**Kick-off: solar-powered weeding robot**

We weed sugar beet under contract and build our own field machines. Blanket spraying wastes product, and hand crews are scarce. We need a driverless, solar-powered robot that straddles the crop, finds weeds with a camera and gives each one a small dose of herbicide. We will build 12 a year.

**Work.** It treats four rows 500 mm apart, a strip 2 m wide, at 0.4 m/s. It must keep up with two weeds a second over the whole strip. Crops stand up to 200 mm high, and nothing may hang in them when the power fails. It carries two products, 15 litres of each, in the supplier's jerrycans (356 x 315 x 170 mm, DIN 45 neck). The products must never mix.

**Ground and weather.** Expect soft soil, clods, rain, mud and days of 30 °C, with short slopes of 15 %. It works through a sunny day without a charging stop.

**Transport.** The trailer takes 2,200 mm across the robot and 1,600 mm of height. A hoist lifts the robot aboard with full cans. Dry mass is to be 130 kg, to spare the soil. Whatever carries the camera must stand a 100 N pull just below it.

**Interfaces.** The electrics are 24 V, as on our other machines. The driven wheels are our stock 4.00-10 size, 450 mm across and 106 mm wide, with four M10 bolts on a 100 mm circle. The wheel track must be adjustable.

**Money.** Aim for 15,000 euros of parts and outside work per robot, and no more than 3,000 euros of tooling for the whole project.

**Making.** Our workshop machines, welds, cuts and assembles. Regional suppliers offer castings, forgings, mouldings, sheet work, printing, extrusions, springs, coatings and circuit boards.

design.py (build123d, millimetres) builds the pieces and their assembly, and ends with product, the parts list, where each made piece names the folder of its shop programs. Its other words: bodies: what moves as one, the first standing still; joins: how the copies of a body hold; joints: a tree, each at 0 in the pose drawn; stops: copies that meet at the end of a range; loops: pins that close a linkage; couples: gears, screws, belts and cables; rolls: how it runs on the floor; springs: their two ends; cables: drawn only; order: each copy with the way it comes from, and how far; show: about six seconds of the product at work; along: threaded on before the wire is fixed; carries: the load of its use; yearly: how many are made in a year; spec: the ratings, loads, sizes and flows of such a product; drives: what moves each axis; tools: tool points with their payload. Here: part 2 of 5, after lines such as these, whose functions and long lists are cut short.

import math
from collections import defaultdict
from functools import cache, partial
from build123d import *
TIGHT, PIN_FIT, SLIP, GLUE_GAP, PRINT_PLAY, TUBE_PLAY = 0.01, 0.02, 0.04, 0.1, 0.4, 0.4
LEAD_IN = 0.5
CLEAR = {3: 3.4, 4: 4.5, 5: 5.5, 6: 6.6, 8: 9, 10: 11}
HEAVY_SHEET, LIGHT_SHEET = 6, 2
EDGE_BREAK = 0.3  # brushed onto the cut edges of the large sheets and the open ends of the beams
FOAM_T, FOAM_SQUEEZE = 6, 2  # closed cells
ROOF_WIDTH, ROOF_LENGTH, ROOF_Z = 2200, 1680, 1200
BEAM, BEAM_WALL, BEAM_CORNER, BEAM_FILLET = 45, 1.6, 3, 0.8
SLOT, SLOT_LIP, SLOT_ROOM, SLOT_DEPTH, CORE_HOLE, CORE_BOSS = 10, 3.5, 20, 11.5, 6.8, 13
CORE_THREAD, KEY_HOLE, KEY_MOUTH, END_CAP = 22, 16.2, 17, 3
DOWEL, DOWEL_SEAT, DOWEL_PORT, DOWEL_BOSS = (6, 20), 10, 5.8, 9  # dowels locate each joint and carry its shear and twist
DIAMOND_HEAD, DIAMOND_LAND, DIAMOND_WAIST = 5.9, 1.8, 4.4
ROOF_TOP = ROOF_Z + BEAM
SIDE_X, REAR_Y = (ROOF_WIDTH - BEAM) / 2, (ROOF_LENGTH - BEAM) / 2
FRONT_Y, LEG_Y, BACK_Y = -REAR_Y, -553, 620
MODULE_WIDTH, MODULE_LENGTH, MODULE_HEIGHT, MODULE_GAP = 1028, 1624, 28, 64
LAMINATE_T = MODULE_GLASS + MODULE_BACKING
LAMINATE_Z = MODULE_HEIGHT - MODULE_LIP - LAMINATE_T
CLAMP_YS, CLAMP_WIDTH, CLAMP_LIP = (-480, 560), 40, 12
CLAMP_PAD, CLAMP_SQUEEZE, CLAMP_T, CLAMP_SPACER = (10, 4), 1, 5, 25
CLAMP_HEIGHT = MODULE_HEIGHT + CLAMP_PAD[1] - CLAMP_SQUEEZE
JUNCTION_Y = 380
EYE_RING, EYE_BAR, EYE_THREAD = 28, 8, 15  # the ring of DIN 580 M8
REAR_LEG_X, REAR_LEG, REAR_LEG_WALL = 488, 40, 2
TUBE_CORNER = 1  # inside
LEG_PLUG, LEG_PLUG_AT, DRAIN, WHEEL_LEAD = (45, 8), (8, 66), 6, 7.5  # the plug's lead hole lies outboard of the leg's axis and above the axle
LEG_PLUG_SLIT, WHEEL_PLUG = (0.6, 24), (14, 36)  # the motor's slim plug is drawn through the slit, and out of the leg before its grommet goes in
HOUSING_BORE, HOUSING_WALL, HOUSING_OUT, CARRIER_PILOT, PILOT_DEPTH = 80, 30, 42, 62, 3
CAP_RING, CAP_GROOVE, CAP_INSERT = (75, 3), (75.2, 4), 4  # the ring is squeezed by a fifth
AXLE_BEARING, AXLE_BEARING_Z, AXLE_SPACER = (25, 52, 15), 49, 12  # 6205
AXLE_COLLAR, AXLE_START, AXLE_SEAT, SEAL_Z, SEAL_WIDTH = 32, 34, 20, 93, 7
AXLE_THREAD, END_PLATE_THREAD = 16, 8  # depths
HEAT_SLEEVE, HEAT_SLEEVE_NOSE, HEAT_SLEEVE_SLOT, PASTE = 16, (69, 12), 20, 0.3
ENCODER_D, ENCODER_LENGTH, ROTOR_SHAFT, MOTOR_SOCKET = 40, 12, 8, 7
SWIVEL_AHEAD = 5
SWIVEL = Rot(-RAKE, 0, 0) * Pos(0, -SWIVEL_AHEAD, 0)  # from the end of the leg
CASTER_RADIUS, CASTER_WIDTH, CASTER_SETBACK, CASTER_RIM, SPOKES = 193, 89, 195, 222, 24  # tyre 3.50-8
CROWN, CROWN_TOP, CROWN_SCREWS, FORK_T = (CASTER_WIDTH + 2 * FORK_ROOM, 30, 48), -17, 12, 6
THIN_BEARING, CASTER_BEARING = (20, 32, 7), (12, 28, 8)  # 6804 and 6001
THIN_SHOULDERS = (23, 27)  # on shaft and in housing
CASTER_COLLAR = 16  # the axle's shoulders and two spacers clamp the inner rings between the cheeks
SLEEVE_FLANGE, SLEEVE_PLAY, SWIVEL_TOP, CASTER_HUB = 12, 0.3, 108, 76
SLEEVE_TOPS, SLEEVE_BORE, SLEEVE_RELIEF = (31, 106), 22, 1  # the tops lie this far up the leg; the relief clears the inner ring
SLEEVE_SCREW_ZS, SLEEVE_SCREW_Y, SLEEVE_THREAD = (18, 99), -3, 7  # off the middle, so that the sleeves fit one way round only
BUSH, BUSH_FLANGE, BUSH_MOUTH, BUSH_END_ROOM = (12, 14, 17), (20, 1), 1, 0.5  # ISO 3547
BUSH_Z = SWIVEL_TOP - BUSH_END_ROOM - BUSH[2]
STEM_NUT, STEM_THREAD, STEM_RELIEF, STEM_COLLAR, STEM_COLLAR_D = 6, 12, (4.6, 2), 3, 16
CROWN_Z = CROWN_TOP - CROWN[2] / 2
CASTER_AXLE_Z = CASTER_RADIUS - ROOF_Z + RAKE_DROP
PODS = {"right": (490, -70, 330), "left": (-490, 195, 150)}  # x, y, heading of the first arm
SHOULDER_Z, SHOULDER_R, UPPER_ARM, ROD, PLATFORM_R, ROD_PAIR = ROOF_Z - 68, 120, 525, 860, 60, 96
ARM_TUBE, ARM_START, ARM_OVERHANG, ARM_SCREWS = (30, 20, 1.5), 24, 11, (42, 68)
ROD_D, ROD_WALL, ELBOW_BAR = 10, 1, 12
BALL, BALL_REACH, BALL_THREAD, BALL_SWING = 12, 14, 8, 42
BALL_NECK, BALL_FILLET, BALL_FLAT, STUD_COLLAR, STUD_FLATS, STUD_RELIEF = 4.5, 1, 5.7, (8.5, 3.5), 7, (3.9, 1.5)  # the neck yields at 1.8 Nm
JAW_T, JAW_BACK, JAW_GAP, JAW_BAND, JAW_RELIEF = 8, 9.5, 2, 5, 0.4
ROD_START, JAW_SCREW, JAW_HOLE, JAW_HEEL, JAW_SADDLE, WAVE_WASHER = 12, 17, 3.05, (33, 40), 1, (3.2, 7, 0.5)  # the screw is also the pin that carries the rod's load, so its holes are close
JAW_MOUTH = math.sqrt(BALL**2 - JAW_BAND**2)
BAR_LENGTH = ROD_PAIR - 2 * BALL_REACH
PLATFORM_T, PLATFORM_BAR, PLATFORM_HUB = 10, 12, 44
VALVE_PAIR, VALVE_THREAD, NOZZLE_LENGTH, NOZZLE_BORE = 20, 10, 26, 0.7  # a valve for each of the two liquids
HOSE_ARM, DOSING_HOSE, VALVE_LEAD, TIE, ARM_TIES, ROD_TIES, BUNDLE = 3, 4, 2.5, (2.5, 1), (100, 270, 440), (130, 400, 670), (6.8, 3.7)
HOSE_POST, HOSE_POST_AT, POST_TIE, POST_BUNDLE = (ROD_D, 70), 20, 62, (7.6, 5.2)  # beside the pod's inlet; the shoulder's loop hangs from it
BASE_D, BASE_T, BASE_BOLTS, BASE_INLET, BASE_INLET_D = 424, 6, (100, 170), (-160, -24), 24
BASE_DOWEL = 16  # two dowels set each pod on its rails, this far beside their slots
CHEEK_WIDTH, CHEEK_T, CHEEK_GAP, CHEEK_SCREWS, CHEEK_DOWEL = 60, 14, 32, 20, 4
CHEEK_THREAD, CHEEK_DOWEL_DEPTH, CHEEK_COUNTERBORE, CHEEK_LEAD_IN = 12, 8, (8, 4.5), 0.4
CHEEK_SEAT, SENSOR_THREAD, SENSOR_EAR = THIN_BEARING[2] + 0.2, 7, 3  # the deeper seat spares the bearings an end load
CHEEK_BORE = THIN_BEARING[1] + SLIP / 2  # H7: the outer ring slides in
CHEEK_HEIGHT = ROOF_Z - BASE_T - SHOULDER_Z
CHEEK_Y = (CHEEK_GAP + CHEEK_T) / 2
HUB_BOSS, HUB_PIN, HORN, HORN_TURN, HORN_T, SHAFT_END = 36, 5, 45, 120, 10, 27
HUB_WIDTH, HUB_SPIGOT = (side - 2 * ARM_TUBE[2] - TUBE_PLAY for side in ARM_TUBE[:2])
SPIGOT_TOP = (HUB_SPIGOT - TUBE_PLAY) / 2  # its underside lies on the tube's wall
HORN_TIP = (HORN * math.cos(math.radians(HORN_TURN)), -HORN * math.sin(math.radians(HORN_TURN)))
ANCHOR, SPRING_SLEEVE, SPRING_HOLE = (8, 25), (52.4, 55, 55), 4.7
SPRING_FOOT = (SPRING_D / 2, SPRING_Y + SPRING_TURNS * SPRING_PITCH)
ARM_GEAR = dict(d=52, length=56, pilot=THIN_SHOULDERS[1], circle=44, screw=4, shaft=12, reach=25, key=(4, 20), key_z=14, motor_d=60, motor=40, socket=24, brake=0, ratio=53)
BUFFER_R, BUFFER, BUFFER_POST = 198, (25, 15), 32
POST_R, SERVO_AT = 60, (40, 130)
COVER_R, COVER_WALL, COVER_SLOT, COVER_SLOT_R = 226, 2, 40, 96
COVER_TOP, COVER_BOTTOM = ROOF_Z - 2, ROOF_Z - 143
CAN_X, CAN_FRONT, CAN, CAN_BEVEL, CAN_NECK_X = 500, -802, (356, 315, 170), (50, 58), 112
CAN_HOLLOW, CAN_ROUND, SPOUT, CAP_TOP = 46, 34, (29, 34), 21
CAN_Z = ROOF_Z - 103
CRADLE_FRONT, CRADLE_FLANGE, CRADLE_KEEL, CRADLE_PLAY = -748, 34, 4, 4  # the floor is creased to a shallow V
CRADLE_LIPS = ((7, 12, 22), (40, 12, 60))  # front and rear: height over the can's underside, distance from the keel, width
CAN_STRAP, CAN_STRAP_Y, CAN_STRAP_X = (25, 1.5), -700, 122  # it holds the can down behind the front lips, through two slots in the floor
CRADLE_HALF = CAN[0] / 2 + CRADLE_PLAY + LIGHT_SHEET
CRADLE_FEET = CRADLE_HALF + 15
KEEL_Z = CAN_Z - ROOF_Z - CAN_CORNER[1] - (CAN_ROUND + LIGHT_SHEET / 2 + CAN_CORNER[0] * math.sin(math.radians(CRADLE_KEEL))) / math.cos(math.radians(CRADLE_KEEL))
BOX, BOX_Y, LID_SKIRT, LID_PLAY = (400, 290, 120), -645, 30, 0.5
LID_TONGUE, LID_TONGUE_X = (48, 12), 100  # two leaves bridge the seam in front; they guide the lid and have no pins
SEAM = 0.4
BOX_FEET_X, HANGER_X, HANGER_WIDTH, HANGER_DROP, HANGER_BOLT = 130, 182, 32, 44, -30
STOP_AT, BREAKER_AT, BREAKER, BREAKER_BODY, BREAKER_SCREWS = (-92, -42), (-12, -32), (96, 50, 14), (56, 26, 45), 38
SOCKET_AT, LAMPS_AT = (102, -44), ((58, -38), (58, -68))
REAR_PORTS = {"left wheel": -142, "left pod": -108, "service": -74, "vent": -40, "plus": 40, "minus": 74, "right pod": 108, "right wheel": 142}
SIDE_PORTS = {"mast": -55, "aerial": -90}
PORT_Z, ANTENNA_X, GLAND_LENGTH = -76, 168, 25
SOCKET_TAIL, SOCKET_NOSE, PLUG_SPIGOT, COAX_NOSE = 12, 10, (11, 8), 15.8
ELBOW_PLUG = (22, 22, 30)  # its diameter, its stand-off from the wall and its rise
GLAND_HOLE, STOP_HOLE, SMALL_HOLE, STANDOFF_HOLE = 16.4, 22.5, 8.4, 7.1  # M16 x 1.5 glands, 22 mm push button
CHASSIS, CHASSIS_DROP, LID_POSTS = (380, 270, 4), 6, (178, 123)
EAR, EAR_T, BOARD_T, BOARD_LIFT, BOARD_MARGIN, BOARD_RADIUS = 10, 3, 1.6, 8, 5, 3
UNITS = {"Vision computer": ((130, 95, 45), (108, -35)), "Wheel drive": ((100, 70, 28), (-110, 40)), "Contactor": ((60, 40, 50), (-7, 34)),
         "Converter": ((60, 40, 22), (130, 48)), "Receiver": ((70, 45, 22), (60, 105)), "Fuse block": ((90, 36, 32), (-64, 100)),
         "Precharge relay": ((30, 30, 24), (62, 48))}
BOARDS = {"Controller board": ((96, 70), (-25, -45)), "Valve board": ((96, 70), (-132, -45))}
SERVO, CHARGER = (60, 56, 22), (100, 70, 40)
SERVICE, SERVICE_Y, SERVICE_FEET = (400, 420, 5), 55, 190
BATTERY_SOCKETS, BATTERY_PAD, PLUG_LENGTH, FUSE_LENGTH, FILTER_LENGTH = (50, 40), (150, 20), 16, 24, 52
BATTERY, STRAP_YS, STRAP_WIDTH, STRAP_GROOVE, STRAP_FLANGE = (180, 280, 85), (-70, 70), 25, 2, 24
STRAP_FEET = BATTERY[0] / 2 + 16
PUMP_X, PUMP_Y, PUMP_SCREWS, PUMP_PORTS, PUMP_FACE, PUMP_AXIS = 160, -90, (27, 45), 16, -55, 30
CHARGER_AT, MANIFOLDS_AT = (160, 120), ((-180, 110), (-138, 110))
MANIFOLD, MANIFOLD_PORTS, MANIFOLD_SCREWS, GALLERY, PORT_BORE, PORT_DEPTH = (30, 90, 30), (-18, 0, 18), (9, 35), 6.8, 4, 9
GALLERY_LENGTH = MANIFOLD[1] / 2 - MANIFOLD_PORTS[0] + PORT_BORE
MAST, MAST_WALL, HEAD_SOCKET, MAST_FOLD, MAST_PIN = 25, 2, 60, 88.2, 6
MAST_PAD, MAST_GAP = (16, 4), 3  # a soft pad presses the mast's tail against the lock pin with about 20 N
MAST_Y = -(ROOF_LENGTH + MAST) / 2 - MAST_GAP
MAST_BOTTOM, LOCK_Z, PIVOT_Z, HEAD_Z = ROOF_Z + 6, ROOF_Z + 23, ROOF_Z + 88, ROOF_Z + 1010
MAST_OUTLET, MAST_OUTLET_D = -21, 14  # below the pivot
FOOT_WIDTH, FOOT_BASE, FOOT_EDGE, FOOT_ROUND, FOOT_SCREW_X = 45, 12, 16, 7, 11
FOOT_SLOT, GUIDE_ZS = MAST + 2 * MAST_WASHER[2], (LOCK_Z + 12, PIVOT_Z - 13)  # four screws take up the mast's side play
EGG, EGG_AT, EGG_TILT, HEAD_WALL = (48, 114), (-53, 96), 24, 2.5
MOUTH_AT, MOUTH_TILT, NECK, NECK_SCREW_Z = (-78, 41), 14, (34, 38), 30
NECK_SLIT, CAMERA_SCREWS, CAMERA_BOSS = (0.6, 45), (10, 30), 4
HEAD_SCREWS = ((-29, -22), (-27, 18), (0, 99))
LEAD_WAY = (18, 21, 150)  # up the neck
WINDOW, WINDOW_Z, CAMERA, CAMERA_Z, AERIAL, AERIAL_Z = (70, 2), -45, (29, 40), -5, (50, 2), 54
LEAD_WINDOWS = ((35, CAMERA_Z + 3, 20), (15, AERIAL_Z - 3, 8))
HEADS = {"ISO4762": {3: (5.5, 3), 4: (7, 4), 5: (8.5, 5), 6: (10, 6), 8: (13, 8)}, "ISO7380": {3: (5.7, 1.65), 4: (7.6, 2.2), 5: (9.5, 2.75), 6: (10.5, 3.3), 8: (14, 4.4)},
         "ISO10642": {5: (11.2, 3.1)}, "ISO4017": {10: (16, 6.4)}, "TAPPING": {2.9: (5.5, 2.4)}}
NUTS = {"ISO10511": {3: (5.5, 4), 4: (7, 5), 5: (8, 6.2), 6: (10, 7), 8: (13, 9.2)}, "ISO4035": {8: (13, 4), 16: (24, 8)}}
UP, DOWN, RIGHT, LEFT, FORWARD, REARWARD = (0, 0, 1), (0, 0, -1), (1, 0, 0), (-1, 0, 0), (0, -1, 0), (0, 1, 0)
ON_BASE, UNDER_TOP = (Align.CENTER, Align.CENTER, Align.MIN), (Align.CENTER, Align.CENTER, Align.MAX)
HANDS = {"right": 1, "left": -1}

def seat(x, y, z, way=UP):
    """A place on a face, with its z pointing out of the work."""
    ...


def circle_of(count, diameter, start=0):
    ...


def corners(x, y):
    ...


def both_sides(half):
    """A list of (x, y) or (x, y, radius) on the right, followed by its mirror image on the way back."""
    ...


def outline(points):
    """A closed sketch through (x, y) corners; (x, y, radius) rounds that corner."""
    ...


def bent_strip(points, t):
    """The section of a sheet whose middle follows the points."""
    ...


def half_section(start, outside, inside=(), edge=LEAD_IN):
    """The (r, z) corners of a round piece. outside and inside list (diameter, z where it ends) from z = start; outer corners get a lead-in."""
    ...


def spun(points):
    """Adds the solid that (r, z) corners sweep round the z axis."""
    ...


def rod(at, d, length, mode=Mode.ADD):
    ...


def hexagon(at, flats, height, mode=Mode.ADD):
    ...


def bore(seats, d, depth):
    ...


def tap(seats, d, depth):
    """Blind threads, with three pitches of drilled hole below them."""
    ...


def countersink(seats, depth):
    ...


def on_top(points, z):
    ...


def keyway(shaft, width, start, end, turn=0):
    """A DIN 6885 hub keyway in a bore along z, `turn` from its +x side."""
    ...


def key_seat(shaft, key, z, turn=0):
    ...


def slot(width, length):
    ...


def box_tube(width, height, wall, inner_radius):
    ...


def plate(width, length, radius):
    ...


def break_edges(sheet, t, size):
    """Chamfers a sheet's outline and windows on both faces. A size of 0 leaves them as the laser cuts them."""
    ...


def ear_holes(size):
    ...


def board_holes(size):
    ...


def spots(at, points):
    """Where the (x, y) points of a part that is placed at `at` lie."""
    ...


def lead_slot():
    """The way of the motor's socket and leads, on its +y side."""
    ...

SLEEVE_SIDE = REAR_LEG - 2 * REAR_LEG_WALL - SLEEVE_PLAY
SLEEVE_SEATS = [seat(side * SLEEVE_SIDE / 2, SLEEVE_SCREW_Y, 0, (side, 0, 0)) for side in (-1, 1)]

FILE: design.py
# A sleeve's z runs up the leg from its screws. Its underside is level, and is bored from there along the swivel
LOWER_SEAT, UPPER_SEAT = (Pos(0, 0, -screw) * SWIVEL * seat(0, 0, z, DOWN) for screw, z in zip(SLEEVE_SCREW_ZS, (-SLEEVE_FLANGE, BUSH_Z + BUSH_FLANGE[1])))
CROWN_SEATS = [seat(side * CROWN[0] / 2, 0, z, (side, 0, 0)) for side in (-1, 1) for z in (-CROWN_SCREWS, CROWN_SCREWS)]
STEM_TURNED = half_section(CROWN_TOP - CROWN[2], [(THIN_BEARING[0] + 3 * TIGHT, CROWN_TOP), (THIN_SHOULDERS[0], -SLEEVE_FLANGE), (THIN_BEARING[0] + TIGHT, BUSH_Z - BUSH_END_ROOM),
                                                  (BUSH[0] - SLIP, SWIVEL_TOP), (STEM_RELIEF[0], SWIVEL_TOP + STEM_RELIEF[1]), (STEM_NUT, SWIVEL_TOP + STEM_THREAD)], edge=0.4)
STEM_COLLAR_TURNED = half_section(0, [(STEM_COLLAR_D, STEM_COLLAR)], [(CLEAR[STEM_NUT], STEM_COLLAR)], 0)
CASTER_SHOULDER = CASTER_HUB / 2 - CASTER_BEARING[2]
CASTER_AXLE_TURNED = half_section(-CROWN[0] / 2, [(CASTER_BEARING[0] + TIGHT, -CASTER_SHOULDER), (CASTER_COLLAR, CASTER_SHOULDER), (CASTER_BEARING[0] + TIGHT, CROWN[0] / 2)], edge=0.3)
CASTER_SPACER, CASTER_SPACER_BORE = (CROWN[0] - CASTER_HUB) / 2, CASTER_BEARING[0] + 0.2
CASTER_SPACER_TURNED = half_section(0, [(CASTER_COLLAR, CASTER_SPACER)], [(CASTER_SPACER_BORE, CASTER_SPACER)], 0)


def make_swivel_sleeve():
    """It is square like the leg's bore, so that the trailing wheel's moment goes into all four walls. Its flange is a wedge that carries the leg and holds the bearing level."""
    leg_end = Plane.XY.offset(-SLEEVE_SCREW_ZS[0])
    with BuildPart() as sleeve:
        extrude(leg_end * plate(SLEEVE_SIDE, SLEEVE_SIDE, 2 * TUBE_CORNER), SLEEVE_TOPS[0])
        extrude(leg_end * Pos(0, -SWIVEL_AHEAD / 2) * plate(REAR_LEG, REAR_LEG + SWIVEL_AHEAD, REAR_LEG_WALL + TUBE_CORNER), -2 * SLEEVE_FLANGE)
        split(bisect_by=Plane(LOWER_SEAT), keep=Keep.BOTTOM)
        with Locations(LOWER_SEAT):
            Hole(SLEEVE_BORE / 2)
            CounterSinkHole((THIN_BEARING[1] - TIGHT) / 2, THIN_BEARING[1] / 2 + CHEEK_LEAD_IN, THIN_BEARING[2], 90)
        bore([LOWER_SEAT], THIN_SHOULDERS[1], THIN_BEARING[2] + SLEEVE_RELIEF)
        bore(SLEEVE_SEATS, 4, SLEEVE_SIDE / 2)
    return sleeve.part


def make_upper_swivel_sleeve():
    """It holds the bush plumb over the bearing, by the leg's rear wall."""
    with BuildPart() as sleeve:
        extrude(Plane.XY.offset(SLEEVE_TOPS[1] - SLEEVE_SCREW_ZS[1]) * plate(SLEEVE_SIDE, SLEEVE_SIDE, 2 * TUBE_CORNER), -BUSH[2])
        split(bisect_by=Plane(UPPER_SEAT), keep=Keep.BOTTOM)
        with Locations(UPPER_SEAT):
            CounterSinkHole(BUSH[1] / 2, BUSH[1] / 2 + BUSH_MOUTH, BUSH[2], 90)
        tap(SLEEVE_SEATS, 4, SLEEVE_THREAD)
    return sleeve.part


def make_swivel_stem():
    with BuildPart() as stem:
        spun(STEM_TURNED)
        bore([seat(0, -CROWN[1] / 2, CROWN_Z, FORWARD)], CLEAR[6], CROWN[1])
    return stem.part


def make_stem_collar():
    with BuildPart() as collar:
        spun(STEM_COLLAR_TURNED)
    return collar.part


def make_fork_crown():
    with BuildPart() as crown:
        Box(*CROWN)
        with Locations((0, 0, CROWN[2] / 2)):
            CounterSinkHole(THIN_BEARING[0] / 2, THIN_BEARING[0] / 2 + LEAD_IN, CROWN[2], 90)
        bore([seat(0, -CROWN[1] / 2, 0, FORWARD)], CLEAR[6], CROWN[1])
        tap(CROWN_SEATS, 8, AXLE_THREAD)
    return crown.part


def make_fork_cheek():
    """Its x runs rearward from the swivel and its y up from the crown's middle."""
    axle, front, half = (CASTER_SETBACK, CASTER_AXLE_Z - CROWN_Z), -CROWN[1] / 2 - 1, CROWN[2] / 2 + 1
    with BuildPart() as cheek:
        arm = [(front, half, 3), (front, -half, 3), (22, -half, 20), (axle[0] + 2, axle[1] - 23, 15), (axle[0] + 23, axle[1] + 2, 15), (58, half, 20)]
        extrude(outline(arm), FORK_T)
        bore(on_top([(0, -CROWN_SCREWS), (0, CROWN_SCREWS), axle], FORK_T), 8.5, FORK_T)
    return cheek.part


def make_caster_spacer():
    with BuildPart() as spacer:
        spun(CASTER_SPACER_TURNED)
    return spacer.part


def make_caster_axle():
    with BuildPart() as axle:
        spun(CASTER_AXLE_TURNED)
        tap([seat(0, 0, side * CROWN[0] / 2, (0, 0, side)) for side in (-1, 1)], 8, AXLE_THREAD)
    return axle.part


# Delta arms

ARM_TURNS = (0, 120, 240)
ARM_HEADING = PODS["right"][2]
ARM_PLACES = [Rot(0, 0, ARM_HEADING + turn) for turn in ARM_TURNS]
COVER_POSTS = circle_of(3, 2 * POST_R, ARM_HEADING + 60)
CHEEK_HOLES = circle_of(4, ARM_GEAR["circle"], 45)  # a key reaches the motor's screws through those of the other cheek
SENSOR_HOLES = circle_of(2, ARM_GEAR["circle"])
CHEEK_SEATS = [seat(x, CHEEK_HEIGHT, CHEEK_T / 2, REARWARD) for x in (-CHEEK_SCREWS, 0, CHEEK_SCREWS)]
HORN_SEAT, HUB_SEATS = seat(HORN_TIP[0], HUB_WIDTH / 2, HORN_TIP[1], REARWARD), [Pos(x, 0, SPIGOT_TOP) for x in ARM_SCREWS]
PLATFORM_SEATS = [Rot(0, 0, turn) * seat(PLATFORM_R, side * BAR_LENGTH / 2, 0, (0, side, 0)) for turn in ARM_TURNS for side in (-1, 1)]
VALVE_PLACES = {end: Rot(0, 0, ARM_TURNS[HOSE_ARM - 1]) * Pos(0, end * VALVE_PAIR / 2, PLATFORM_T / 2) for end in (1, -1)}
SERVO_PLACE = Pos(*SERVO_AT) * Rot(0, 0, 90)
SHAFT_TURNED = half_section(-SHAFT_END, [(THIN_BEARING[0] + TIGHT, -CHEEK_GAP / 2), (THIN_SHOULDERS[0] - SLIP / 2, CHEEK_GAP / 2), (THIN_BEARING[0] + TIGHT, SHAFT_END)], [(ARM_GEAR["shaft"], SHAFT_END)], 0.3)
BAR_TURNED = half_section(-BAR_LENGTH / 2, [(ELBOW_BAR, BAR_LENGTH / 2)])
BAR_SEATS = [seat(0, 0, side * BAR_LENGTH / 2, (0, 0, side)) for side in (-1, 1)]
HOSE_POST_SPOT = (BASE_INLET[0], BASE_INLET[1] - HOSE_POST_AT)
BASE_DOWELS = [(side * BASE_BOLTS[0] + BASE_DOWEL, 0) for side in (-1, 1)]


def make_arm_base():
    with BuildPart() as base:
        rod(Pos(0, 0, -BASE_T), BASE_D, BASE_T)
        bore(on_top(corners(*BASE_BOLTS), 0), CLEAR[8], BASE_T)
        bore([Pos(*BASE_INLET)], BASE_INLET_D, BASE_T)
        bore(on_top([*COVER_POSTS, HOSE_POST_SPOT], 0), 5, BASE_T)
        bore(on_top(BASE_DOWELS, 0), DOWEL[0] - PIN_FIT, BASE_T)
        for arm in ARM_PLACES:
            countersink(on_top(spots(arm * Pos(SHOULDER_R, 0), corners(CHEEK_SCREWS, CHEEK_Y)), 0), BASE_T)
            bore(on_top(spots(arm, [(SHOULDER_R, CHEEK_Y), (SHOULDER_R, -CHEEK_Y)]), 0), CHEEK_DOWEL - PIN_FIT, BASE_T)
            bore([arm * Pos(SHOULDER_R, 0) * Pos(*SPRING_FOOT)], SPRING_HOLE, BASE_T)
            bore([arm * Pos(BUFFER_R, 0)], 6, BASE_T)
            bore(on_top(spots(arm * SERVO_PLACE, ear_holes(SERVO)), 0), 4, BASE_T)
    return base.part


def make_shoulder_cheek():
    """Its z runs along the shaft, from the face next to the arm; its y is up."""
    half = CHEEK_WIDTH / 2
    with BuildPart() as cheek:
        with BuildSketch():
            Circle(half)
            Rectangle(CHEEK_WIDTH, CHEEK_HEIGHT, align=(Align.CENTER, Align.MIN))
        extrude(amount=CHEEK_T)
        bore([Pos(0, 0, CHEEK_T)], ARM_GEAR["pilot"], CHEEK_T)
        bore([seat(0, 0, 0, DOWN)], CHEEK_BORE, CHEEK_SEAT)
        chamfer([e for e in cheek.edges().filter_by(GeomType.CIRCLE) if e.radius < half - 1 and e.arc_center.Z in (0, CHEEK_T)], CHEEK_LEAD_IN)
        with Locations(*(seat(x, y, 0, DOWN) for x, y in CHEEK_HOLES)):
            CounterBoreHole(CLEAR[4] / 2, CHEEK_COUNTERBORE[0] / 2, CHEEK_COUNTERBORE[1], CHEEK_T)
        tap(on_top(SENSOR_HOLES, CHEEK_T), 3, SENSOR_THREAD)
        tap(CHEEK_SEATS[::2], 5, CHEEK_THREAD)
        bore([CHEEK_SEATS[1]], CHEEK_DOWEL, CHEEK_DOWEL_DEPTH)
    return cheek.part


def make_shoulder_shaft():
    with BuildPart() as shaft:
        spun(SHAFT_TURNED)
        keyway(ARM_GEAR["shaft"], ARM_GEAR["key"][0], -SHAFT_END, SHAFT_END)
        bore([seat(0, THIN_SHOULDERS[0] / 2, 0, REARWARD)], HUB_PIN, THIN_SHOULDERS[0])
    return shaft.part


def make_arm_hub():
    tip, under = ARM_SCREWS[1] + 12, SPIGOT_TOP - HUB_SPIGOT
    with BuildPart() as hub:
        with BuildSketch(Plane.XZ) as spigot:
            Circle(HUB_BOSS / 2)
            add(outline([(0, under), (tip, under, 3), (tip, SPIGOT_TOP, 3), (0, SPIGOT_TOP)]))
            fillet([v for v in spigot.vertices() if 0 < v.X < HUB_BOSS / 2 and abs(v.Y) > 1], 6)
        extrude(amount=HUB_WIDTH / 2, both=True)
        with BuildSketch(Plane.XZ.offset(-HUB_WIDTH / 2)) as horn:
            Circle(HUB_BOSS / 2)
            SlotCenterPoint((HORN_TIP[0] / 2, HORN_TIP[1] / 2), HORN_TIP, 14)
            fillet([v for v in horn.vertices() if -HUB_BOSS / 2 <= v.Y < -1], 6)
        extrude(amount=HORN_T)
        bore([seat(0, HUB_WIDTH / 2, 0, REARWARD)], THIN_SHOULDERS[0], HUB_WIDTH)
        bore([HORN_SEAT], 6, HORN_T)
        bore([Pos(0, 0, HUB_BOSS / 2)], HUB_PIN - PIN_FIT, HUB_BOSS)
        bore(HUB_SEATS, 5, HUB_SPIGOT)
    return hub.part


def make_upper_arm():
    width, height, wall = ARM_TUBE
    with BuildPart() as arm:
        with BuildSketch(Plane.YZ.offset(ARM_START)):
            Rectangle(width, height)
            Rectangle(width - 2 * wall, height - 2 * wall, mode=Mode.SUBTRACT)
        extrude(amount=UPPER_ARM + ARM_OVERHANG - ARM_START)
        bore([seat(x, 0, -height / 2, DOWN) for x in ARM_SCREWS], CLEAR[5], wall)
        bore([seat(UPPER_ARM, width / 2, 0, REARWARD)], ELBOW_BAR + GLUE_GAP, width)
    return arm.part

def make_arm_plug():
    with BuildPart() as plug:
        extrude(Plane.YZ.offset(ARM_OVERHANG) * plate(*ARM_TUBE[:2], 1), 2)
        extrude(Plane.YZ.offset(ARM_OVERHANG) * plate(HUB_WIDTH, HUB_SPIGOT, 1), -2 * ARM_OVERHANG)
        bore([seat(0, HUB_WIDTH / 2, 0, REARWARD)], ELBOW_BAR + PRINT_PLAY, HUB_WIDTH)
    return plug.part


def make_elbow_bar():
    with BuildPart() as bar:
        spun(BAR_TURNED)
        tap(BAR_SEATS, 5, BALL_THREAD + 2)
    return bar.part


def make_lower_rod():
    with BuildPart() as tube:
        with BuildSketch(Plane.YZ.offset(ROD_START)):
            Circle(ROD_D / 2)
            Circle(ROD_D / 2 - ROD_WALL, mode=Mode.SUBTRACT)
        extrude(amount=ROD - 2 * ROD_START)
        bore([seat(x, ROD_D / 2, 0, REARWARD) for x in (JAW_SCREW, ROD - JAW_SCREW)], JAW_HOLE, ROD_D)
    return tube.part


def stud_section():
    """Its origin is the middle of the ball, and its thread points up."""
    collar, tip, relief = BALL_REACH - STUD_COLLAR[1], BALL_REACH + BALL_THREAD, BALL_REACH + STUD_RELIEF[1]
    shank = [(0, 0), (BALL_NECK / 2, 0), (BALL_NECK / 2, collar, BALL_FILLET), (STUD_COLLAR[0] / 2, collar), (STUD_COLLAR[0] / 2, BALL_REACH),
             (STUD_RELIEF[0] / 2, BALL_REACH), (STUD_RELIEF[0] / 2, relief), (2.5, relief), (2.5, tip - LEAD_IN), (2.5 - LEAD_IN, tip), (0, tip)]
    with BuildSketch(mode=Mode.PRIVATE) as section:
        Circle((BALL - SLIP) / 2)
        add(outline([(0, -BALL_FLAT), (BALL, -BALL_FLAT), (BALL, BALL), (0, BALL)]), mode=Mode.INTERSECT)
        add(outline(shank))
        fillet(section.vertices().sort_by_distance((BALL_NECK / 2, BALL / 2, 0))[0], BALL_FILLET)
    return section.sketch


def make_ball_stud():
    with BuildPart() as stud:
        revolve(Plane.XZ * stud_section(), Axis.Z)
        with Locations(*((side * (STUD_FLATS + 2) / 2, 0, BALL_REACH) for side in (-1, 1))):
            Box(2, BALL, STUD_COLLAR[1] + 1, align=UNDER_TOP, mode=Mode.SUBTRACT)
    return stud.part


JAW_SEAT = seat(JAW_SCREW, JAW_BACK, 0, REARWARD)


def make_socket_jaw():
    """Its origin is the middle of the ball; it lies on the +y side, and its x runs along the rod."""
    face, relief, heel, chamfer_depth = JAW_GAP / 2, ROD_D / 2 + JAW_RELIEF, ROD_D / 2 - JAW_SADDLE, (JAW_T - JAW_BAND) / 2
    side = [(-JAW_BACK, face), (-JAW_BACK, JAW_BACK, 8), (JAW_HEEL[1], JAW_BACK, 2), (JAW_HEEL[1], heel), (JAW_HEEL[0], heel),
            (JAW_HEEL[0] - 3, relief, 3), (JAW_BACK, relief, 2.5), (JAW_BACK, face)]
    with BuildPart() as jaw:
        extrude(outline(side), JAW_T / 2, both=True)
        with Locations(Rot(0, 0, -90)):
            Sphere(BALL / 2, mode=Mode.SUBTRACT)
        with Locations(*(seat(0, 0, end * JAW_BAND / 2, (0, 0, end)) for end in (1, -1))):
            Cone(JAW_MOUTH / 2, JAW_MOUTH / 2 + chamfer_depth, chamfer_depth, align=ON_BASE, mode=Mode.SUBTRACT)
        bore([seat(JAW_HEEL[1], 0, 0, RIGHT)], ROD_D, JAW_HEEL[1] - JAW_SCREW)
        bore([JAW_SEAT], JAW_HOLE, JAW_BACK)
    return jaw.part


def make_spring_sleeve():
    """The spring's coils ride on it, and spare the gearbox."""
    with BuildPart() as sleeve:
        spun(half_section(0, [SPRING_SLEEVE[1:]], [SPRING_SLEEVE[::2]], 0.2))
    return sleeve.part


def make_platform():
    outer, inner, end, web = PLATFORM_R + PLATFORM_BAR / 2, PLATFORM_R - PLATFORM_BAR / 2, BAR_LENGTH / 2, 12
    lobe = [(PLATFORM_HUB / 2, -web, 8), (inner, -web, 6), (inner, -end), (outer, -end), (outer, end), (inner, end), (inner, web, 6), (PLATFORM_HUB / 2, web, 8)]
    with BuildPart() as platform:
        star = [(*spots(Rot(0, 0, turn), [p[:2]])[0], *p[2:]) for turn in ARM_TURNS for p in lobe]
        extrude(outline(star), PLATFORM_T / 2, both=True)
        bore(VALVE_PLACES.values(), VALVE_THREAD + 0.2, PLATFORM_T)
        tap(PLATFORM_SEATS, 5, BALL_THREAD + 2)
    return platform.part


def cover_bowl(inset):
    """The pod's cover as a solid, `inset` inside its skin, with its bottom at z = 0."""
    depth = COVER_TOP - COVER_BOTTOM
    with BuildPart(mode=Mode.PRIVATE) as bowl:
        spun([(0, inset), (100 - inset / 12, inset, 300 - inset), (COVER_R - 6 - inset, 20 + inset * 0.85, 45 - inset), (COVER_R - inset, depth), (0, depth)])
    return bowl.part


def make_pod_cover():
    """Its slots are open to the rim, so that it comes off with the arms in place."""
    with BuildPart() as cover:
        add(cover_bowl(0))
        add(cover_bowl(COVER_WALL), mode=Mode.SUBTRACT)
        for arm in ARM_PLACES:
            extrude(arm * Pos(COVER_SLOT_R + COVER_R / 2, 0) * slot(COVER_SLOT, COVER_R), ROOF_Z - COVER_BOTTOM, mode=Mode.SUBTRACT)
        bore(on_top(COVER_POSTS, COVER_WALL), 6, COVER_WALL)
    return cover.part


# Cradles, service plate and control box

def trough():
    """The middle of the cradle's sheet on the +x side, from the keel up to the wall."""
    wall, keel = CRADLE_HALF - LIGHT_SHEET / 2, math.radians(CRADLE_KEEL)
    chine = KEEL_Z + (wall - CAN_BEVEL[0]) * math.tan(keel)
    return [(0, KEEL_Z), (wall - CAN_BEVEL[0], chine), (wall, chine + CAN_BEVEL[1])]


def floor_place(hand):
    return Pos(0, 0, KEEL_Z) * Rot(0, -hand * CRADLE_KEEL, 0)


def make_cradle(edge_break=EDGE_BREAK):
    """Its origin is the can's middle plane at the roof's underside; y is the robot's."""
    t = LIGHT_SHEET
    keel, *side = trough()
    wall, rear = side[-1][0], CAN_FRONT + CAN[1]
    side += [(wall, -t / 2), (wall + CRADLE_FLANGE, -t / 2)]
    nose, middle, under_can = FRONT_Y - 18, CAN_FRONT + CAN[1] / 2, CAN_Z - CAN[2] / 2 - ROOF_Z - KEEL_Z
    with BuildPart() as cradle:
        extrude(Plane.XZ.offset(-nose) * bent_strip([*side[::-1], keel, *((-x, z) for x, z in side)], t), nose - rear + 10)
        extrude(Plane.YZ * outline([(nose - 1, -16), (CRADLE_FRONT, -16, 6), (CRADLE_FRONT, 2 * KEEL_Z), (nose - 1, 2 * KEEL_Z)]), CAN[0], both=True, mode=Mode.SUBTRACT)
        front_lip = CAN_FRONT + CAN_HOLLOW - 1.5 * t  # it catches in the hollow of the handle
        for y, (height, inside, width) in zip((front_lip, rear + 1.5 * t), CRADLE_LIPS):
            top = under_can + height - (inside + width) * math.tan(math.radians(CRADLE_KEEL))
            for hand in HANDS.values():
                floor = floor_place(hand) * Pos(hand * (inside + width / 2), 0)
                extrude(floor * (Plane.YZ * bent_strip([(y, top), (y, 0), (middle, 0)], t)), width / 2, both=True)
        for hand in HANDS.values():
            extrude(floor_place(hand) * Pos(hand * (CAN_STRAP_X + 0.5), CAN_STRAP_Y) * plate(6, CAN_STRAP[0] + 5, 2), t, both=True, mode=Mode.SUBTRACT)
        break_edges(cradle, t, edge_break)
        bore([Pos(x, y, 0) for x in (-CRADLE_FEET, CRADLE_FEET) for y in (FRONT_Y, LEG_Y)], CLEAR[8], t)
    return cradle.part


PUMP_PLACES = [Pos(side * PUMP_X, PUMP_Y) for side in (-1, 1)]
PUMP_HOLES = [(side * PUMP_SCREWS[0], PUMP_SCREWS[1]) for side in (-1, 1)]
PUMP_INLET, PUMP_OUTLET = (seat(x, PUMP_FACE, PUMP_AXIS, FORWARD) for x in (-PUMP_PORTS, PUMP_PORTS))  # the same on both pumps
CHARGER_PLACE, MANIFOLD_PLACES = Pos(*CHARGER_AT) * Rot(0, 0, 90), [Pos(*at) for at in MANIFOLDS_AT]
MANIFOLD_HOLES = [(MANIFOLD_SCREWS[0], side * MANIFOLD_SCREWS[1]) for side in (-1, 1)]
STRAP_HOLES = [(-STRAP_FEET, 0), (STRAP_FEET, 0)]


def make_service_plate(edge_break=EDGE_BREAK):
    t = SERVICE[2]
    with BuildPart() as sheet:
        extrude(plate(*SERVICE[:2], 20), -t)
        extrude(plate(BATTERY[0] - 50, 100, 15), -t, mode=Mode.SUBTRACT)
        break_edges(sheet, t, edge_break)
        bore([Pos(0, y, 0) for y in (-SERVICE_FEET, SERVICE_FEET)], CLEAR[8], t)
        bore(on_top([p for y in STRAP_YS for p in spots(Pos(0, y), STRAP_HOLES)], 0), 5, t)
        for units, holes in ((PUMP_PLACES, PUMP_HOLES), (MANIFOLD_PLACES, MANIFOLD_HOLES), ([CHARGER_PLACE], ear_holes(CHARGER))):
            bore(on_top([p for unit in units for p in spots(unit, holes)], 0), 4, t)
    return sheet.part


def make_battery_pad():
    with BuildPart() as pad:
        extrude(plate(*BATTERY_PAD, 3), FOAM_T)
    return pad.part


def make_battery_strap():
    t = LIGHT_SHEET
    with BuildPart() as strap:
        side, top = BATTERY[0] / 2 + t, FOAM_T - FOAM_SQUEEZE + BATTERY[2] - STRAP_GROOVE + t / 2
        extrude(Plane.XZ * bent_strip(both_sides([(side + STRAP_FLANGE, t / 2), (side, t / 2), (side, top)]), t), STRAP_WIDTH / 2, both=True)
        bore(on_top(STRAP_HOLES, t), CLEAR[5], t)
    return strap.part


MANIFOLD_SEATS = [seat(0, y, MANIFOLD[2], UP) for y in MANIFOLD_PORTS]
SENSOR_SEAT = seat(0, MANIFOLD[1] / 2, MANIFOLD[2] / 2, REARWARD)


def make_manifold():
    with BuildPart() as block:
        Box(*MANIFOLD, align=ON_BASE)
        tap([*MANIFOLD_SEATS, SENSOR_SEAT], 8, PORT_DEPTH)
        bore([SENSOR_SEAT], GALLERY, GALLERY_LENGTH)
        bore(MANIFOLD_SEATS, PORT_BORE, MANIFOLD[2] / 2)
        bore(on_top(MANIFOLD_HOLES, MANIFOLD[2]), CLEAR[4], MANIFOLD[2])
    return block.part


def tray(width, length, depth):
    """Adds a folded tray that hangs from z = 0."""
    t = LIGHT_SHEET
    x, y = width / 2, length / 2
    extrude(Plane.YZ * bent_strip(both_sides([(y - t / 2, -depth), (y - t / 2, -t / 2)]), t), x - 3 * t, both=True)
    extrude(Plane.XZ * bent_strip(both_sides([(x - t / 2, -depth), (x - t / 2, -t / 2)]), t), y - 3 * t, both=True)
    for side in (-1, 1):
        with Locations((0, side * (y - t / 2), -3 * t)):
            Box(width, t, depth - 3 * t, align=UNDER_TOP)
        with Locations((side * (x - t / 2), 0, -3 * t)):
            Box(t, length - 2 * (t + SEAM), depth - 3 * t, align=UNDER_TOP)


def on_front(x, z):
    return Location(Plane((x, -BOX[1] / 2, z), x_dir=RIGHT, z_dir=FORWARD))


BOX_FEET = [(side * BOX_FEET_X, LEG_Y - BOX_Y) for side in (-1, 1)]
PORT_SEATS = {name: Location(Plane((x, BOX[1] / 2, PORT_Z), x_dir=UP, z_dir=REARWARD)) for name, x in REAR_PORTS.items()}
PORT_SEATS |= {name: Location(Plane((BOX[0] / 2, y, PORT_Z), x_dir=UP, z_dir=RIGHT)) for name, y in SIDE_PORTS.items()}
LAMP_SEATS = [on_front(*at) for at in LAMPS_AT]
ANTENNA_SEATS = [seat(side * ANTENNA_X, BOX[1] / 2, PORT_Z, REARWARD) for side in (-1, 1)]
HANGER_SEATS = [on_front(side * HANGER_X, HANGER_BOLT) for side in (-1, 1)]
BREAKER_SEATS = [on_front(*BREAKER_AT) * Pos(side * BREAKER_SCREWS, 0) for side in (-1, 1)]
LID_SIZE = [size + 2 * (LIGHT_SHEET + LID_PLAY) for size in BOX[:2]]


def make_control_box(edge_break=EDGE_BREAK):
    t = LIGHT_SHEET
    with BuildPart() as box:
        tray(*BOX)
        break_edges(box, t, edge_break)
        bore(on_top(BOX_FEET, 0), CLEAR[8], t)
        bore(on_top(corners(*LID_POSTS), 0), STANDOFF_HOLE, t)
        bore([*PORT_SEATS.values(), on_front(*SOCKET_AT)], GLAND_HOLE, t)
        bore(ANTENNA_SEATS + LAMP_SEATS, SMALL_HOLE, t)
        bore([on_front(*STOP_AT)], STOP_HOLE, t)
        bore(HANGER_SEATS, CLEAR[5], t)
        bore(BREAKER_SEATS, CLEAR[4], t)
        extrude(on_front(*BREAKER_AT) * plate(BREAKER_BODY[0] + 1, BREAKER_BODY[1] + 1, 1), -t, mode=Mode.SUBTRACT)
    return box.part


def make_box_lid(edge_break=EDGE_BREAK):
    with BuildPart() as lid:
        tray(*LID_SIZE, LID_SKIRT)
        with Locations(*((side * LID_TONGUE_X, (LIGHT_SHEET - LID_SIZE[1]) / 2, -LID_SKIRT) for side in (-1, 1))):
            Box(LID_TONGUE[0], LIGHT_SHEET, LID_TONGUE[1], align=UNDER_TOP)
        break_edges(lid, LIGHT_SHEET, edge_break)
        bore(on_top(corners(*LID_POSTS), 0), CLEAR[5], LIGHT_SHEET)
    return lid.part


def make_lid_gasket():
    with BuildPart() as gasket:
        extrude(plate(*BOX[:2], 1), FOAM_T)
        extrude(plate(BOX[0] - 24, BOX[1] - 24, 4), FOAM_T, mode=Mode.SUBTRACT)
    return gasket.part


def make_box_hanger():
    t, reach = LIGHT_SHEET, FRONT_Y - BOX_Y + BOX[1] / 2
    with BuildPart() as hanger:
        extrude(Plane.YZ * bent_strip([(reach - 16, -t / 2), (-t / 2, -t / 2), (-t / 2, -HANGER_DROP)], t), HANGER_WIDTH / 2, both=True)
        bore([Pos(0, reach, 0)], CLEAR[8], t)
        bore([seat(0, -t, HANGER_BOLT, FORWARD)], CLEAR[5], t)
    return hanger.part


def make_chassis():
    t = CHASSIS[2]
    with BuildPart() as chassis:
        extrude(plate(*CHASSIS[:2], 6), -t)
        bore(on_top(corners(*LID_POSTS), 0), CLEAR[5], t)
        bore(on_top(BOX_FEET, 0), 18, t)
        bore(on_top([p for size, at in UNITS.values() for p in spots(Pos(*at), ear_holes(size))], 0), 4, t)
        bore(on_top([p for size, at in BOARDS.values() for p in spots(Pos(*at), board_holes(size))], 0), 3, t)
    return chassis.part


def circuit_board(size):
    with BuildPart() as board:
        extrude(plate(*size, BOARD_RADIUS), BOARD_T)
        bore(on_top(board_holes(size), BOARD_T), 3.2, BOARD_T)
    return board.part


def make_controller_board():
    return circuit_board(BOARDS["Controller board"][0])


def make_valve_board():
    return circuit_board(BOARDS["Valve board"][0])


# Mast and head

MAST_OUTLET_SEAT = seat(0, MAST / 2, MAST_OUTLET, REARWARD)


def make_mast():
    """Its origin is the pivot."""
    with BuildPart() as mast:
        extrude(Plane.XY.offset(MAST_BOTTOM - PIVOT_Z) * box_tube(MAST, MAST, MAST_WALL, TUBE_CORNER), HEAD_Z + HEAD_SOCKET - MAST_BOTTOM)
        bore([seat(MAST / 2, 0, z - PIVOT_Z, RIGHT) for z in (PIVOT_Z, LOCK_Z)], MAST_PIN + 0.1, MAST)
        bore([seat(MAST / 2, 0, HEAD_Z + NECK_SCREW_Z - PIVOT_Z, RIGHT)], CLEAR[4], MAST)
        bore([MAST_OUTLET_SEAT], MAST_OUTLET_D, MAST_WALL)
    return mast.part


FOOT_PLACE = Pos(0, FRONT_Y, ROOF_TOP)
GUIDE_SEATS = [seat(side * FOOT_WIDTH / 2, MAST_Y - FRONT_Y, z - ROOF_TOP, (side, 0, 0)) for side in (-1, 1) for z in GUIDE_ZS]


def make_mast_foot():
    """It stands on the front beam, and its two cheeks hang before it."""
    half, axis = BEAM / 2, MAST_Y - FRONT_Y
    front, throat, top, bottom = axis - FOOT_EDGE, -half - FOOT_ROUND, PIVOT_Z - ROOF_TOP + 10, LOCK_Z - ROOF_TOP - 14
    side = [(half, 0), (half, FOOT_BASE, 3), (-14, FOOT_BASE, FOOT_ROUND), (-24, top, 8), (front, top, 12), (front, bottom, 12), (throat, bottom, 5), (throat, 0, FOOT_ROUND)]
    room = [(-half, bottom), (-half, FOOT_BASE), (half, FOOT_BASE), (half, top), (front, top), (front, bottom)]
    with BuildPart() as foot:
        extrude(Plane.YZ * outline(side), FOOT_WIDTH / 2, both=True)
        extrude(Plane.YZ * outline(room), FOOT_SLOT / 2, both=True, mode=Mode.SUBTRACT)
        bore([seat(FOOT_WIDTH / 2, axis, z - ROOF_TOP, RIGHT) for z in (PIVOT_Z, LOCK_Z)], MAST_PIN + 0.1, FOOT_WIDTH)
        bore(GUIDE_SEATS, 5, FOOT_WIDTH / 2)
        bore([Pos(side * FOOT_SCREW_X, 0, FOOT_BASE) for side in (-1, 1)], CLEAR[8], FOOT_BASE)
    return foot.part


EGG_PLACE = Pos(0, *EGG_AT) * Rot(-EGG_TILT, 0, 0)
CAMERA_PLACE = EGG_PLACE * Pos(-PRINT_PLAY / 2, 0, CAMERA_Z)
CAMERA_SEATS = [CAMERA_PLACE * seat(-CAMERA[0] / 2 - CAMERA_BOSS, 0, z, LEFT) for z in CAMERA_SCREWS]


def egg(inset):
    with BuildPart(mode=Mode.PRIVATE) as shell:
        with BuildSketch(Plane.YZ):
            Ellipse(EGG[0] - inset, EGG[1] - inset)
            split(bisect_by=Plane.YZ)
        revolve(axis=Axis.Z, revolution_arc=360)
    return EGG_PLACE * Rot(0, 0, 40) * shell.part


@cache
def head_body():
    """Both shells as one: an egg that looks down and ahead, on a neck round the mast."""
    mouth = Plane(Pos(0, *MOUTH_AT) * Rot(-MOUTH_TILT, 0, 0))
    shelves = ((WINDOW_Z - 2.5, 7), (CAMERA_Z - 4, 7), (CAMERA_Z + CAMERA[1] - 3, 7), (AERIAL_Z - 2.5, 7))
    with BuildPart() as room:
        add(egg(HEAD_WALL))
        for z, thickness in shelves:
            rod(EGG_PLACE * Pos(0, 0, z), 2 * EGG[0], thickness, Mode.SUBTRACT)
        bore([EGG_PLACE * seat(EGG[0], y, z, RIGHT) for y, z in HEAD_SCREWS], 10, 2 * EGG[0])
        for at in CAMERA_SEATS:
            rod(at * Pos(0, 0, -2 * CAMERA_BOSS), 10, EGG[0], Mode.SUBTRACT)
    with BuildPart() as head:
        add(egg(0))
        split(bisect_by=mouth)
        extrude(plate(*NECK, 6), 130)
        loft([Pos(0, 0, 130) * plate(*NECK, 6), Pos(0, -8, 186) * plate(NECK[0] - 10, NECK[1] - 4, 6)], ruled=True)
        add(room.part, mode=Mode.SUBTRACT)
        extrude(plate(MAST, MAST + PRINT_PLAY, 2), HEAD_SOCKET, mode=Mode.SUBTRACT)
        Box(NECK_SLIT[0], NECK[1], NECK_SLIT[1], align=ON_BASE, mode=Mode.SUBTRACT)  # the bolt draws it shut on the mast
        extrude(plate(*LEAD_WAY[:2], 4), LEAD_WAY[2], mode=Mode.SUBTRACT)
        for y, z, height in LEAD_WINDOWS:
            with Locations(EGG_PLACE * Pos(0, y, z)):
                Box(LEAD_WAY[0], 15, height, align=(Align.CENTER, Align.MIN, Align.MIN), mode=Mode.SUBTRACT)
        rod(EGG_PLACE * Pos(0, 0, WINDOW_Z - 3), WINDOW[0] - 8, 8, Mode.SUBTRACT)
        rod(EGG_PLACE * Pos(0, 0, WINDOW_Z), WINDOW[0] + PRINT_PLAY, WINDOW[1] + PRINT_PLAY, Mode.SUBTRACT)
        extrude(EGG_PLACE * Pos(0, 0, CAMERA_Z) * plate(CAMERA[0] + PRINT_PLAY, CAMERA[0] + PRINT_PLAY, 1), CAMERA[1] + PRINT_PLAY, mode=Mode.SUBTRACT)
        rod(EGG_PLACE * Pos(0, 0, CAMERA_Z - 5), CAMERA[0] - 2, CAMERA[1] + 10, Mode.SUBTRACT)
        rod(EGG_PLACE * Pos(0, 0, AERIAL_Z - 3), AERIAL[0] - 8, 8, Mode.SUBTRACT)
        rod(EGG_PLACE * Pos(0, 0, AERIAL_Z), AERIAL[0] + PRINT_PLAY, AERIAL[1] + PRINT_PLAY, Mode.SUBTRACT)
        bore([seat(NECK[0] / 2, 0, NECK_SCREW_Z, RIGHT)], CLEAR[4], NECK[0])
    return head.part


HEAD_SCREW_SEATS = [EGG_PLACE * seat(4, y, z, RIGHT) for y, z in HEAD_SCREWS]


def make_right_head_shell():
    with BuildPart() as shell:
        add(head_body())
        split(bisect_by=Plane.YZ)
        bore(HEAD_SCREW_SEATS, 3.2, 4)
        for place in HEAD_SCREW_SEATS:
            rod(place, 6.4, EGG[0], Mode.SUBTRACT)
    return shell.part


def make_left_head_shell():
    with BuildPart() as shell:
        add(head_body())
        split(bisect_by=Plane.YZ, keep=Keep.BOTTOM)
        bore(HEAD_SCREW_SEATS, 2.3, 16)
        bore(CAMERA_SEATS, CLEAR[3], CAMERA_BOSS)
        for place in CAMERA_SEATS:
            rod(place, 6.4, EGG[0], Mode.SUBTRACT)
    return shell.part


# Standard parts

def make_screw(standard, d, length):
    head, height = HEADS[standard][d]
    shank = [(0, -length), (d / 2 - 0.5, -length), (d / 2, 0.5 - length)]
    with BuildPart() as screw:
        if standard == "ISO4017":
            spun([*shank, (d / 2, 0), (0, 0)])
            hexagon(Pos(), head, height)
        elif standard == "ISO10642":
            spun([*shank, (d / 2, -height), (head / 2, 0), (0, 0)])
            hexagon(Pos(0, 0, -2), 0.6 * d, 2, Mode.SUBTRACT)
        else:
            crown = [(head / 2, height, d / 10)] if standard == "ISO4762" else [(head / 2, height / 4), (head / 2.6, 0.75 * height), (0.42 * d, height)]
            spun([*shank, (d / 2, 0), (head / 2, 0), *crown, (0, height)])
            hexagon(Pos(0, 0, 0.45 * height), (0.78 if standard == "ISO4762" else 0.6) * d, height, Mode.SUBTRACT)
    return screw.part


def make_nut(standard, d):
    flats, height = NUTS[standard][d]
    with BuildPart() as nut:
        hexagon(Pos(), flats, height * (0.75 if standard == "ISO10511" else 1))
        rod(Pos(), 0.92 * flats, height)
        rod(Pos(), d, height, Mode.SUBTRACT)
    return nut.part


def make_ring(inside, outside, height):
    with BuildPart() as ring:
        rod(Pos(), outside, height)
        if inside:
            rod(Pos(), inside, height, Mode.SUBTRACT)
    return ring.part


def make_bearing_ring(size, outer):
    inside, outside, width = size
    race = inside + 0.32 * (outside - inside)
    return make_ring(race + 0.2, outside, width) if outer else make_ring(inside, race, width)


def make_key(width, length):
    with BuildPart() as key:
        extrude(slot(width, length), width)
    return key.part


def make_o_ring(inside, cord):
    with BuildPart() as ring:
        Torus((inside + cord) / 2, cord / 2)
    return ring.part


def make_shaft_seal():
    r, outer = AXLE_COLLAR / 2, AXLE_BEARING[1] / 2
    with BuildPart() as seal:
        spun([(outer, 0), (outer, SEAL_WIDTH), (r - 0.1, SEAL_WIDTH), (r + 1.5, 5), (r - 0.3, 2), (r + 1, 0.5), (r + 3, 0.5), (r + 3, 5), (outer - 2, 5), (outer - 2, 0)])
    return seal.part


def make_slot_nut(length):
    """Its origin is in the beam's face, and its z points out of the slot."""
    half = [(SLOT / 2 - 0.2, -0.8), (SLOT / 2 - 0.2, -SLOT_LIP), (SLOT_ROOM / 2 - 0.3, -SLOT_LIP), (SLOT_ROOM / 2 - 0.3, -6.3), (SLOT / 2 + 1, -10)]
    with BuildPart() as nut:
        extrude(Plane.YZ * outline(both_sides(half)), length / 2, both=True)
        bore([Pos()], 8, 10)
        with Locations((length / 2 - 3, 0, 2 - SLOT_DEPTH)):
            Sphere(2)  # the sprung ball that keeps it where it is set
    return nut.part


def make_diamond_pin():
    """Its round shank stands on z = 0, and its head is relieved toward +x and -x."""
    crest = math.sqrt(DIAMOND_HEAD**2 - DIAMOND_LAND**2) / 2
    with BuildPart() as pin:
        spun(half_section(DOWEL_SEAT, [(DIAMOND_HEAD, DOWEL[1])]))
        diamond = both_sides([(DIAMOND_LAND / 2, DOWEL[0]), (DIAMOND_LAND / 2, crest), (DIAMOND_WAIST / 2, 0), (DIAMOND_LAND / 2, -crest), (DIAMOND_LAND / 2, -DOWEL[0])])
        extrude(outline(diamond), DOWEL[1], mode=Mode.INTERSECT)
        rod(Pos(), DOWEL[0], DOWEL_SEAT)
    return pin.part


def make_end_clamp():
    web, heel, top = MODULE_GAP / 2 + MODULE_WIDTH - SIDE_X + 1, 19, CLAMP_HEIGHT + CLAMP_T - 1
    lip = web - 1 - CLAMP_LIP
    section = [(lip, CLAMP_HEIGHT), (web, CLAMP_HEIGHT), (web, 0, 2), (heel, 0), (heel, CLAMP_T, 1), (web + CLAMP_T, CLAMP_T, 2), (web + CLAMP_T, top, 2), (lip, top, 1)]
    with BuildPart() as clamp:
        extrude(Plane.XZ * outline(section), CLAMP_WIDTH / 2, both=True)
        bore([Pos(0, 0, CLAMP_T)], CLEAR[8], CLAMP_T)
    return clamp.part


def make_clamp_pad():
    with BuildPart() as pad:
        Box(CLAMP_PAD[0], CLAMP_WIDTH - 4, CLAMP_PAD[1], align=UNDER_TOP)
    return pad.part


def make_end_cap():
    with BuildPart() as cap:
        extrude(plate(BEAM, BEAM, BEAM_CORNER), END_CAP)
        rod(seat(0, 0, 0, DOWN), CORE_HOLE + 0.05, 9)
    return cap.part


def make_eye_bolt():
    with BuildPart() as eye:
        spun([(0, -EYE_THREAD), (4, -EYE_THREAD), (4, 0), (10, 0), (10, 3), (7, 6), (0, 6)])
        with Locations(Pos(0, 0, (EYE_RING + EYE_BAR) / 2 + 0.1) * Rot(0, 90, 0)):
            Torus(EYE_RING / 2, EYE_BAR / 2 - 0.1)
    return eye.part


def make_cap_insert():
    with BuildPart() as insert:
        spun(half_section(-CAP_INSERT, [(CAP_INSERT, 0)], [(3, 0)], 0))
    return insert.part


def make_mast_pad():
    with BuildPart() as pad:
        rod(Pos(0, 0, -MAST_PAD[1]), *MAST_PAD)
    return pad.part


def make_guide_screw():
    with BuildPart() as screw:
        spun([(0, -10), (1.75, -10), (1.75, -9), (2.5, -8.5), (2.5, 0), (0, 0)])
        hexagon(Pos(0, 0, -3), 2.5, 3, Mode.SUBTRACT)
    return screw.part

def make_arm_tie():
    """It lies round the tube, and round the hoses and leads under it."""
    half, high = ARM_TUBE[0] / 2, ARM_TUBE[1] / 2
    with BuildPart() as tie:
        for grow, mode in ((TIE[1], Mode.ADD), (0, Mode.SUBTRACT)):
            loop = [(half + grow, high + grow), (half + grow, -high - grow / 2), (half - 2.5 + grow / 2, -high - DOSING_HOSE - 0.4 - grow)]
            extrude(Plane.YZ * outline(both_sides(loop)), TIE[0], mode=mode)
    return tie.part


def make_rod_tie(bundle):
    """It lies round a rod, and round the hoses and leads on its +z side."""
    with BuildPart() as tie:
        for grow, mode in ((2 * TIE[1], Mode.ADD), (0, Mode.SUBTRACT)):
            rod(seat(0, 0, 0, RIGHT), ROD_D + grow, TIE[0], mode)
            rod(seat(0, 0, bundle[0], RIGHT), 2 * bundle[1] + grow, TIE[0], mode)
    return tie.part


def make_corner_sealant():
    """It fills a corner of the control box; its origin is that corner, and the box lies toward +x and +y."""
    t = LIGHT_SHEET
    with BuildPart() as bead:
        extrude(Pos(0, 0, -3 * t) * outline([(1, 1), (3 * t, 1), (3 * t, 3 * t), (1, 3 * t)]), 3 * t - 1)
        extrude(Pos(0, 0, -BOX[2]) * outline([(t, t), (7 * t, t), (t, 7 * t)]), BOX[2] - 3 * t)
    return bead.part


def make_heat_paste():
    with BuildPart() as paste:
        spun(half_section(LEAD_IN - HEAT_SLEEVE, [(HOUSING_BORE, -LEAD_IN)], [(HOUSING_BORE - 2 * PASTE, -LEAD_IN)], 0))
        extrude(lead_slot(), HOUSING_BORE, both=True, mode=Mode.SUBTRACT)
    return paste.part


def make_grommet(hole, wall, blind=False):
    r = hole / 2
    inside = [(r - 3, 0), (0, 0), (0, 1.5)] if blind else [(r - 3, 1.5)]
    with BuildPart() as grommet:
        spun([(r + 1.5, 1.5), (r + 1.5, 0), (r, 0), (r, -wall), (r + 0.8, -wall), (r - 0.5, -wall - 3), (r - 3, -wall - 3), *inside])
    return grommet.part


def make_hex_spacer(d, length, stud):
    """Its stud points to -z, and its far end is tapped."""
    with BuildPart() as spacer:
        hexagon(Pos(), {3: 5.5, 5: 8, 6: 10}[d], length)
        rod(seat(0, 0, 0, DOWN), d, stud)
        bore([Pos(0, 0, length)], d, min(length - 1, 14))
    return spacer.part


def make_fitting(thread, reach, flats, steps):
    """A part that screws into a wall: its thread points to -z, and (diameter, z where it ends) steps stand on its hexagon."""
    with BuildPart() as fitting:
        spun(half_section(-reach, [(thread, 0), *steps]))
        if flats:
            hexagon(Pos(), flats, 3.5)
    return fitting.part


def make_gland():
    with BuildPart() as gland:
        spun([(5, -8), (8, -8), (8, 0), (7.6, 0), (7.6, 5.5), (10.6, 5.5), (10.6, 19), (10.05, 20.1), (7.6, GLAND_LENGTH), (5, GLAND_LENGTH)])
        hexagon(Pos(), 19, 3.5)
        rod(Pos(), 10, 3.5, Mode.SUBTRACT)
    return gland.part


def keyed_spigot(mode=Mode.ADD):
    """Its flat lets a plug go into its socket in one way only."""
    with BuildSketch(Plane.XY.offset(SOCKET_NOSE), mode=Mode.PRIVATE) as section:
        Circle(PLUG_SPIGOT[0] / 2)
        with Locations((PLUG_SPIGOT[0] / 2, 0)):
            Rectangle(3, PLUG_SPIGOT[0], mode=Mode.SUBTRACT)
    extrude(section.sketch, -PLUG_SPIGOT[1], mode=mode)


def make_panel_socket():
    with BuildPart() as socket:
        add(make_fitting(16, SOCKET_TAIL, 19, [(WHEEL_PLUG[0], SOCKET_NOSE)]))
        keyed_spigot(Mode.SUBTRACT)
    return socket.part


def make_wheel_plug():
    with BuildPart() as plug:
        spun(half_section(SOCKET_NOSE, [(WHEEL_PLUG[0], WHEEL_PLUG[1] - 8), (WHEEL_LEAD + 3, WHEEL_PLUG[1])]))
        keyed_spigot()
    return plug.part


def make_harness_plug():
    """It turns its leads toward +x."""
    d, stand_off, rise = ELBOW_PLUG
    with BuildPart() as plug:
        spun(half_section(SOCKET_NOSE, [(d + 2, stand_off + d / 2 + 1)], edge=1))
        rod(seat(0, 0, stand_off, RIGHT), d, rise)
        keyed_spigot()
    return plug.part


def make_coax_plug():
    """Its nut goes over the socket's nose, and it turns its cable toward +x."""
    _, stand_off, rise = ELBOW_PLUG
    with BuildPart() as plug:
        spun(half_section(5, [(20, stand_off - 5), (14, stand_off + 6)], [(COAX_NOSE, SOCKET_NOSE + 4), (0, stand_off + 6)]))
        rod(seat(0, 0, stand_off, RIGHT), 7, rise)
    return plug.part


def make_hose_fitting(thread, reach, flats, steps):
    with BuildPart() as fitting:
        add(make_fitting(thread, reach, flats, steps))
        bore([Pos(0, 0, steps[-1][1])], 4, steps[-1][1] + reach)
    return fitting.part


# Bought units

def make_module_rim():
    with BuildPart() as rim:
        Box(MODULE_WIDTH, MODULE_LENGTH, MODULE_HEIGHT, align=ON_BASE)
        for z, height, width in ((0, MODULE_HEIGHT, 24), (2, MODULE_HEIGHT, 11), (LAMINATE_Z, LAMINATE_T, 3)):
            with Locations((0, 0, z)):
                Box(MODULE_WIDTH - 2 * width, MODULE_LENGTH - 2 * width, height, align=ON_BASE, mode=Mode.SUBTRACT)
    return rim.part


def make_module_laminate():
    with BuildPart() as laminate:
        with Locations((0, 0, LAMINATE_Z)):
            Box(MODULE_WIDTH - 6, MODULE_LENGTH - 6, LAMINATE_T, align=ON_BASE)
            with Locations((0, JUNCTION_Y)):
                Box(110, 90, 18, align=UNDER_TOP)
    return laminate.part


def make_gear_case(size):
    """A gearmotor's z runs out along its shaft from the mounting face."""
    with BuildPart() as case:
        spun(half_section(-size["length"], [(size["d"], 0), (size["pilot"] - SLIP, 2.5)], [(ROTOR_SHAFT + 6, 3 - size["length"]), (size["d"] - 12, -16), (size["shaft"] + 0.06, 2.5)]))
        bore(on_top(circle_of(4, size["circle"], 45 * (size is ARM_GEAR)), 0), size["screw"], 14)
    return case.part


def make_gear_output(size):
    with BuildPart() as carrier:
        spun(half_section(3.2 - size["length"], [(size["d"] - 13, -16.2), (size["shaft"] - SLIP / 2, size["reach"])], [(ROTOR_SHAFT + 2.4, 18 - size["length"]), (0, size["reach"])]))
        key_seat(size["shaft"], size["key"], size["key_z"])
    return carrier.part
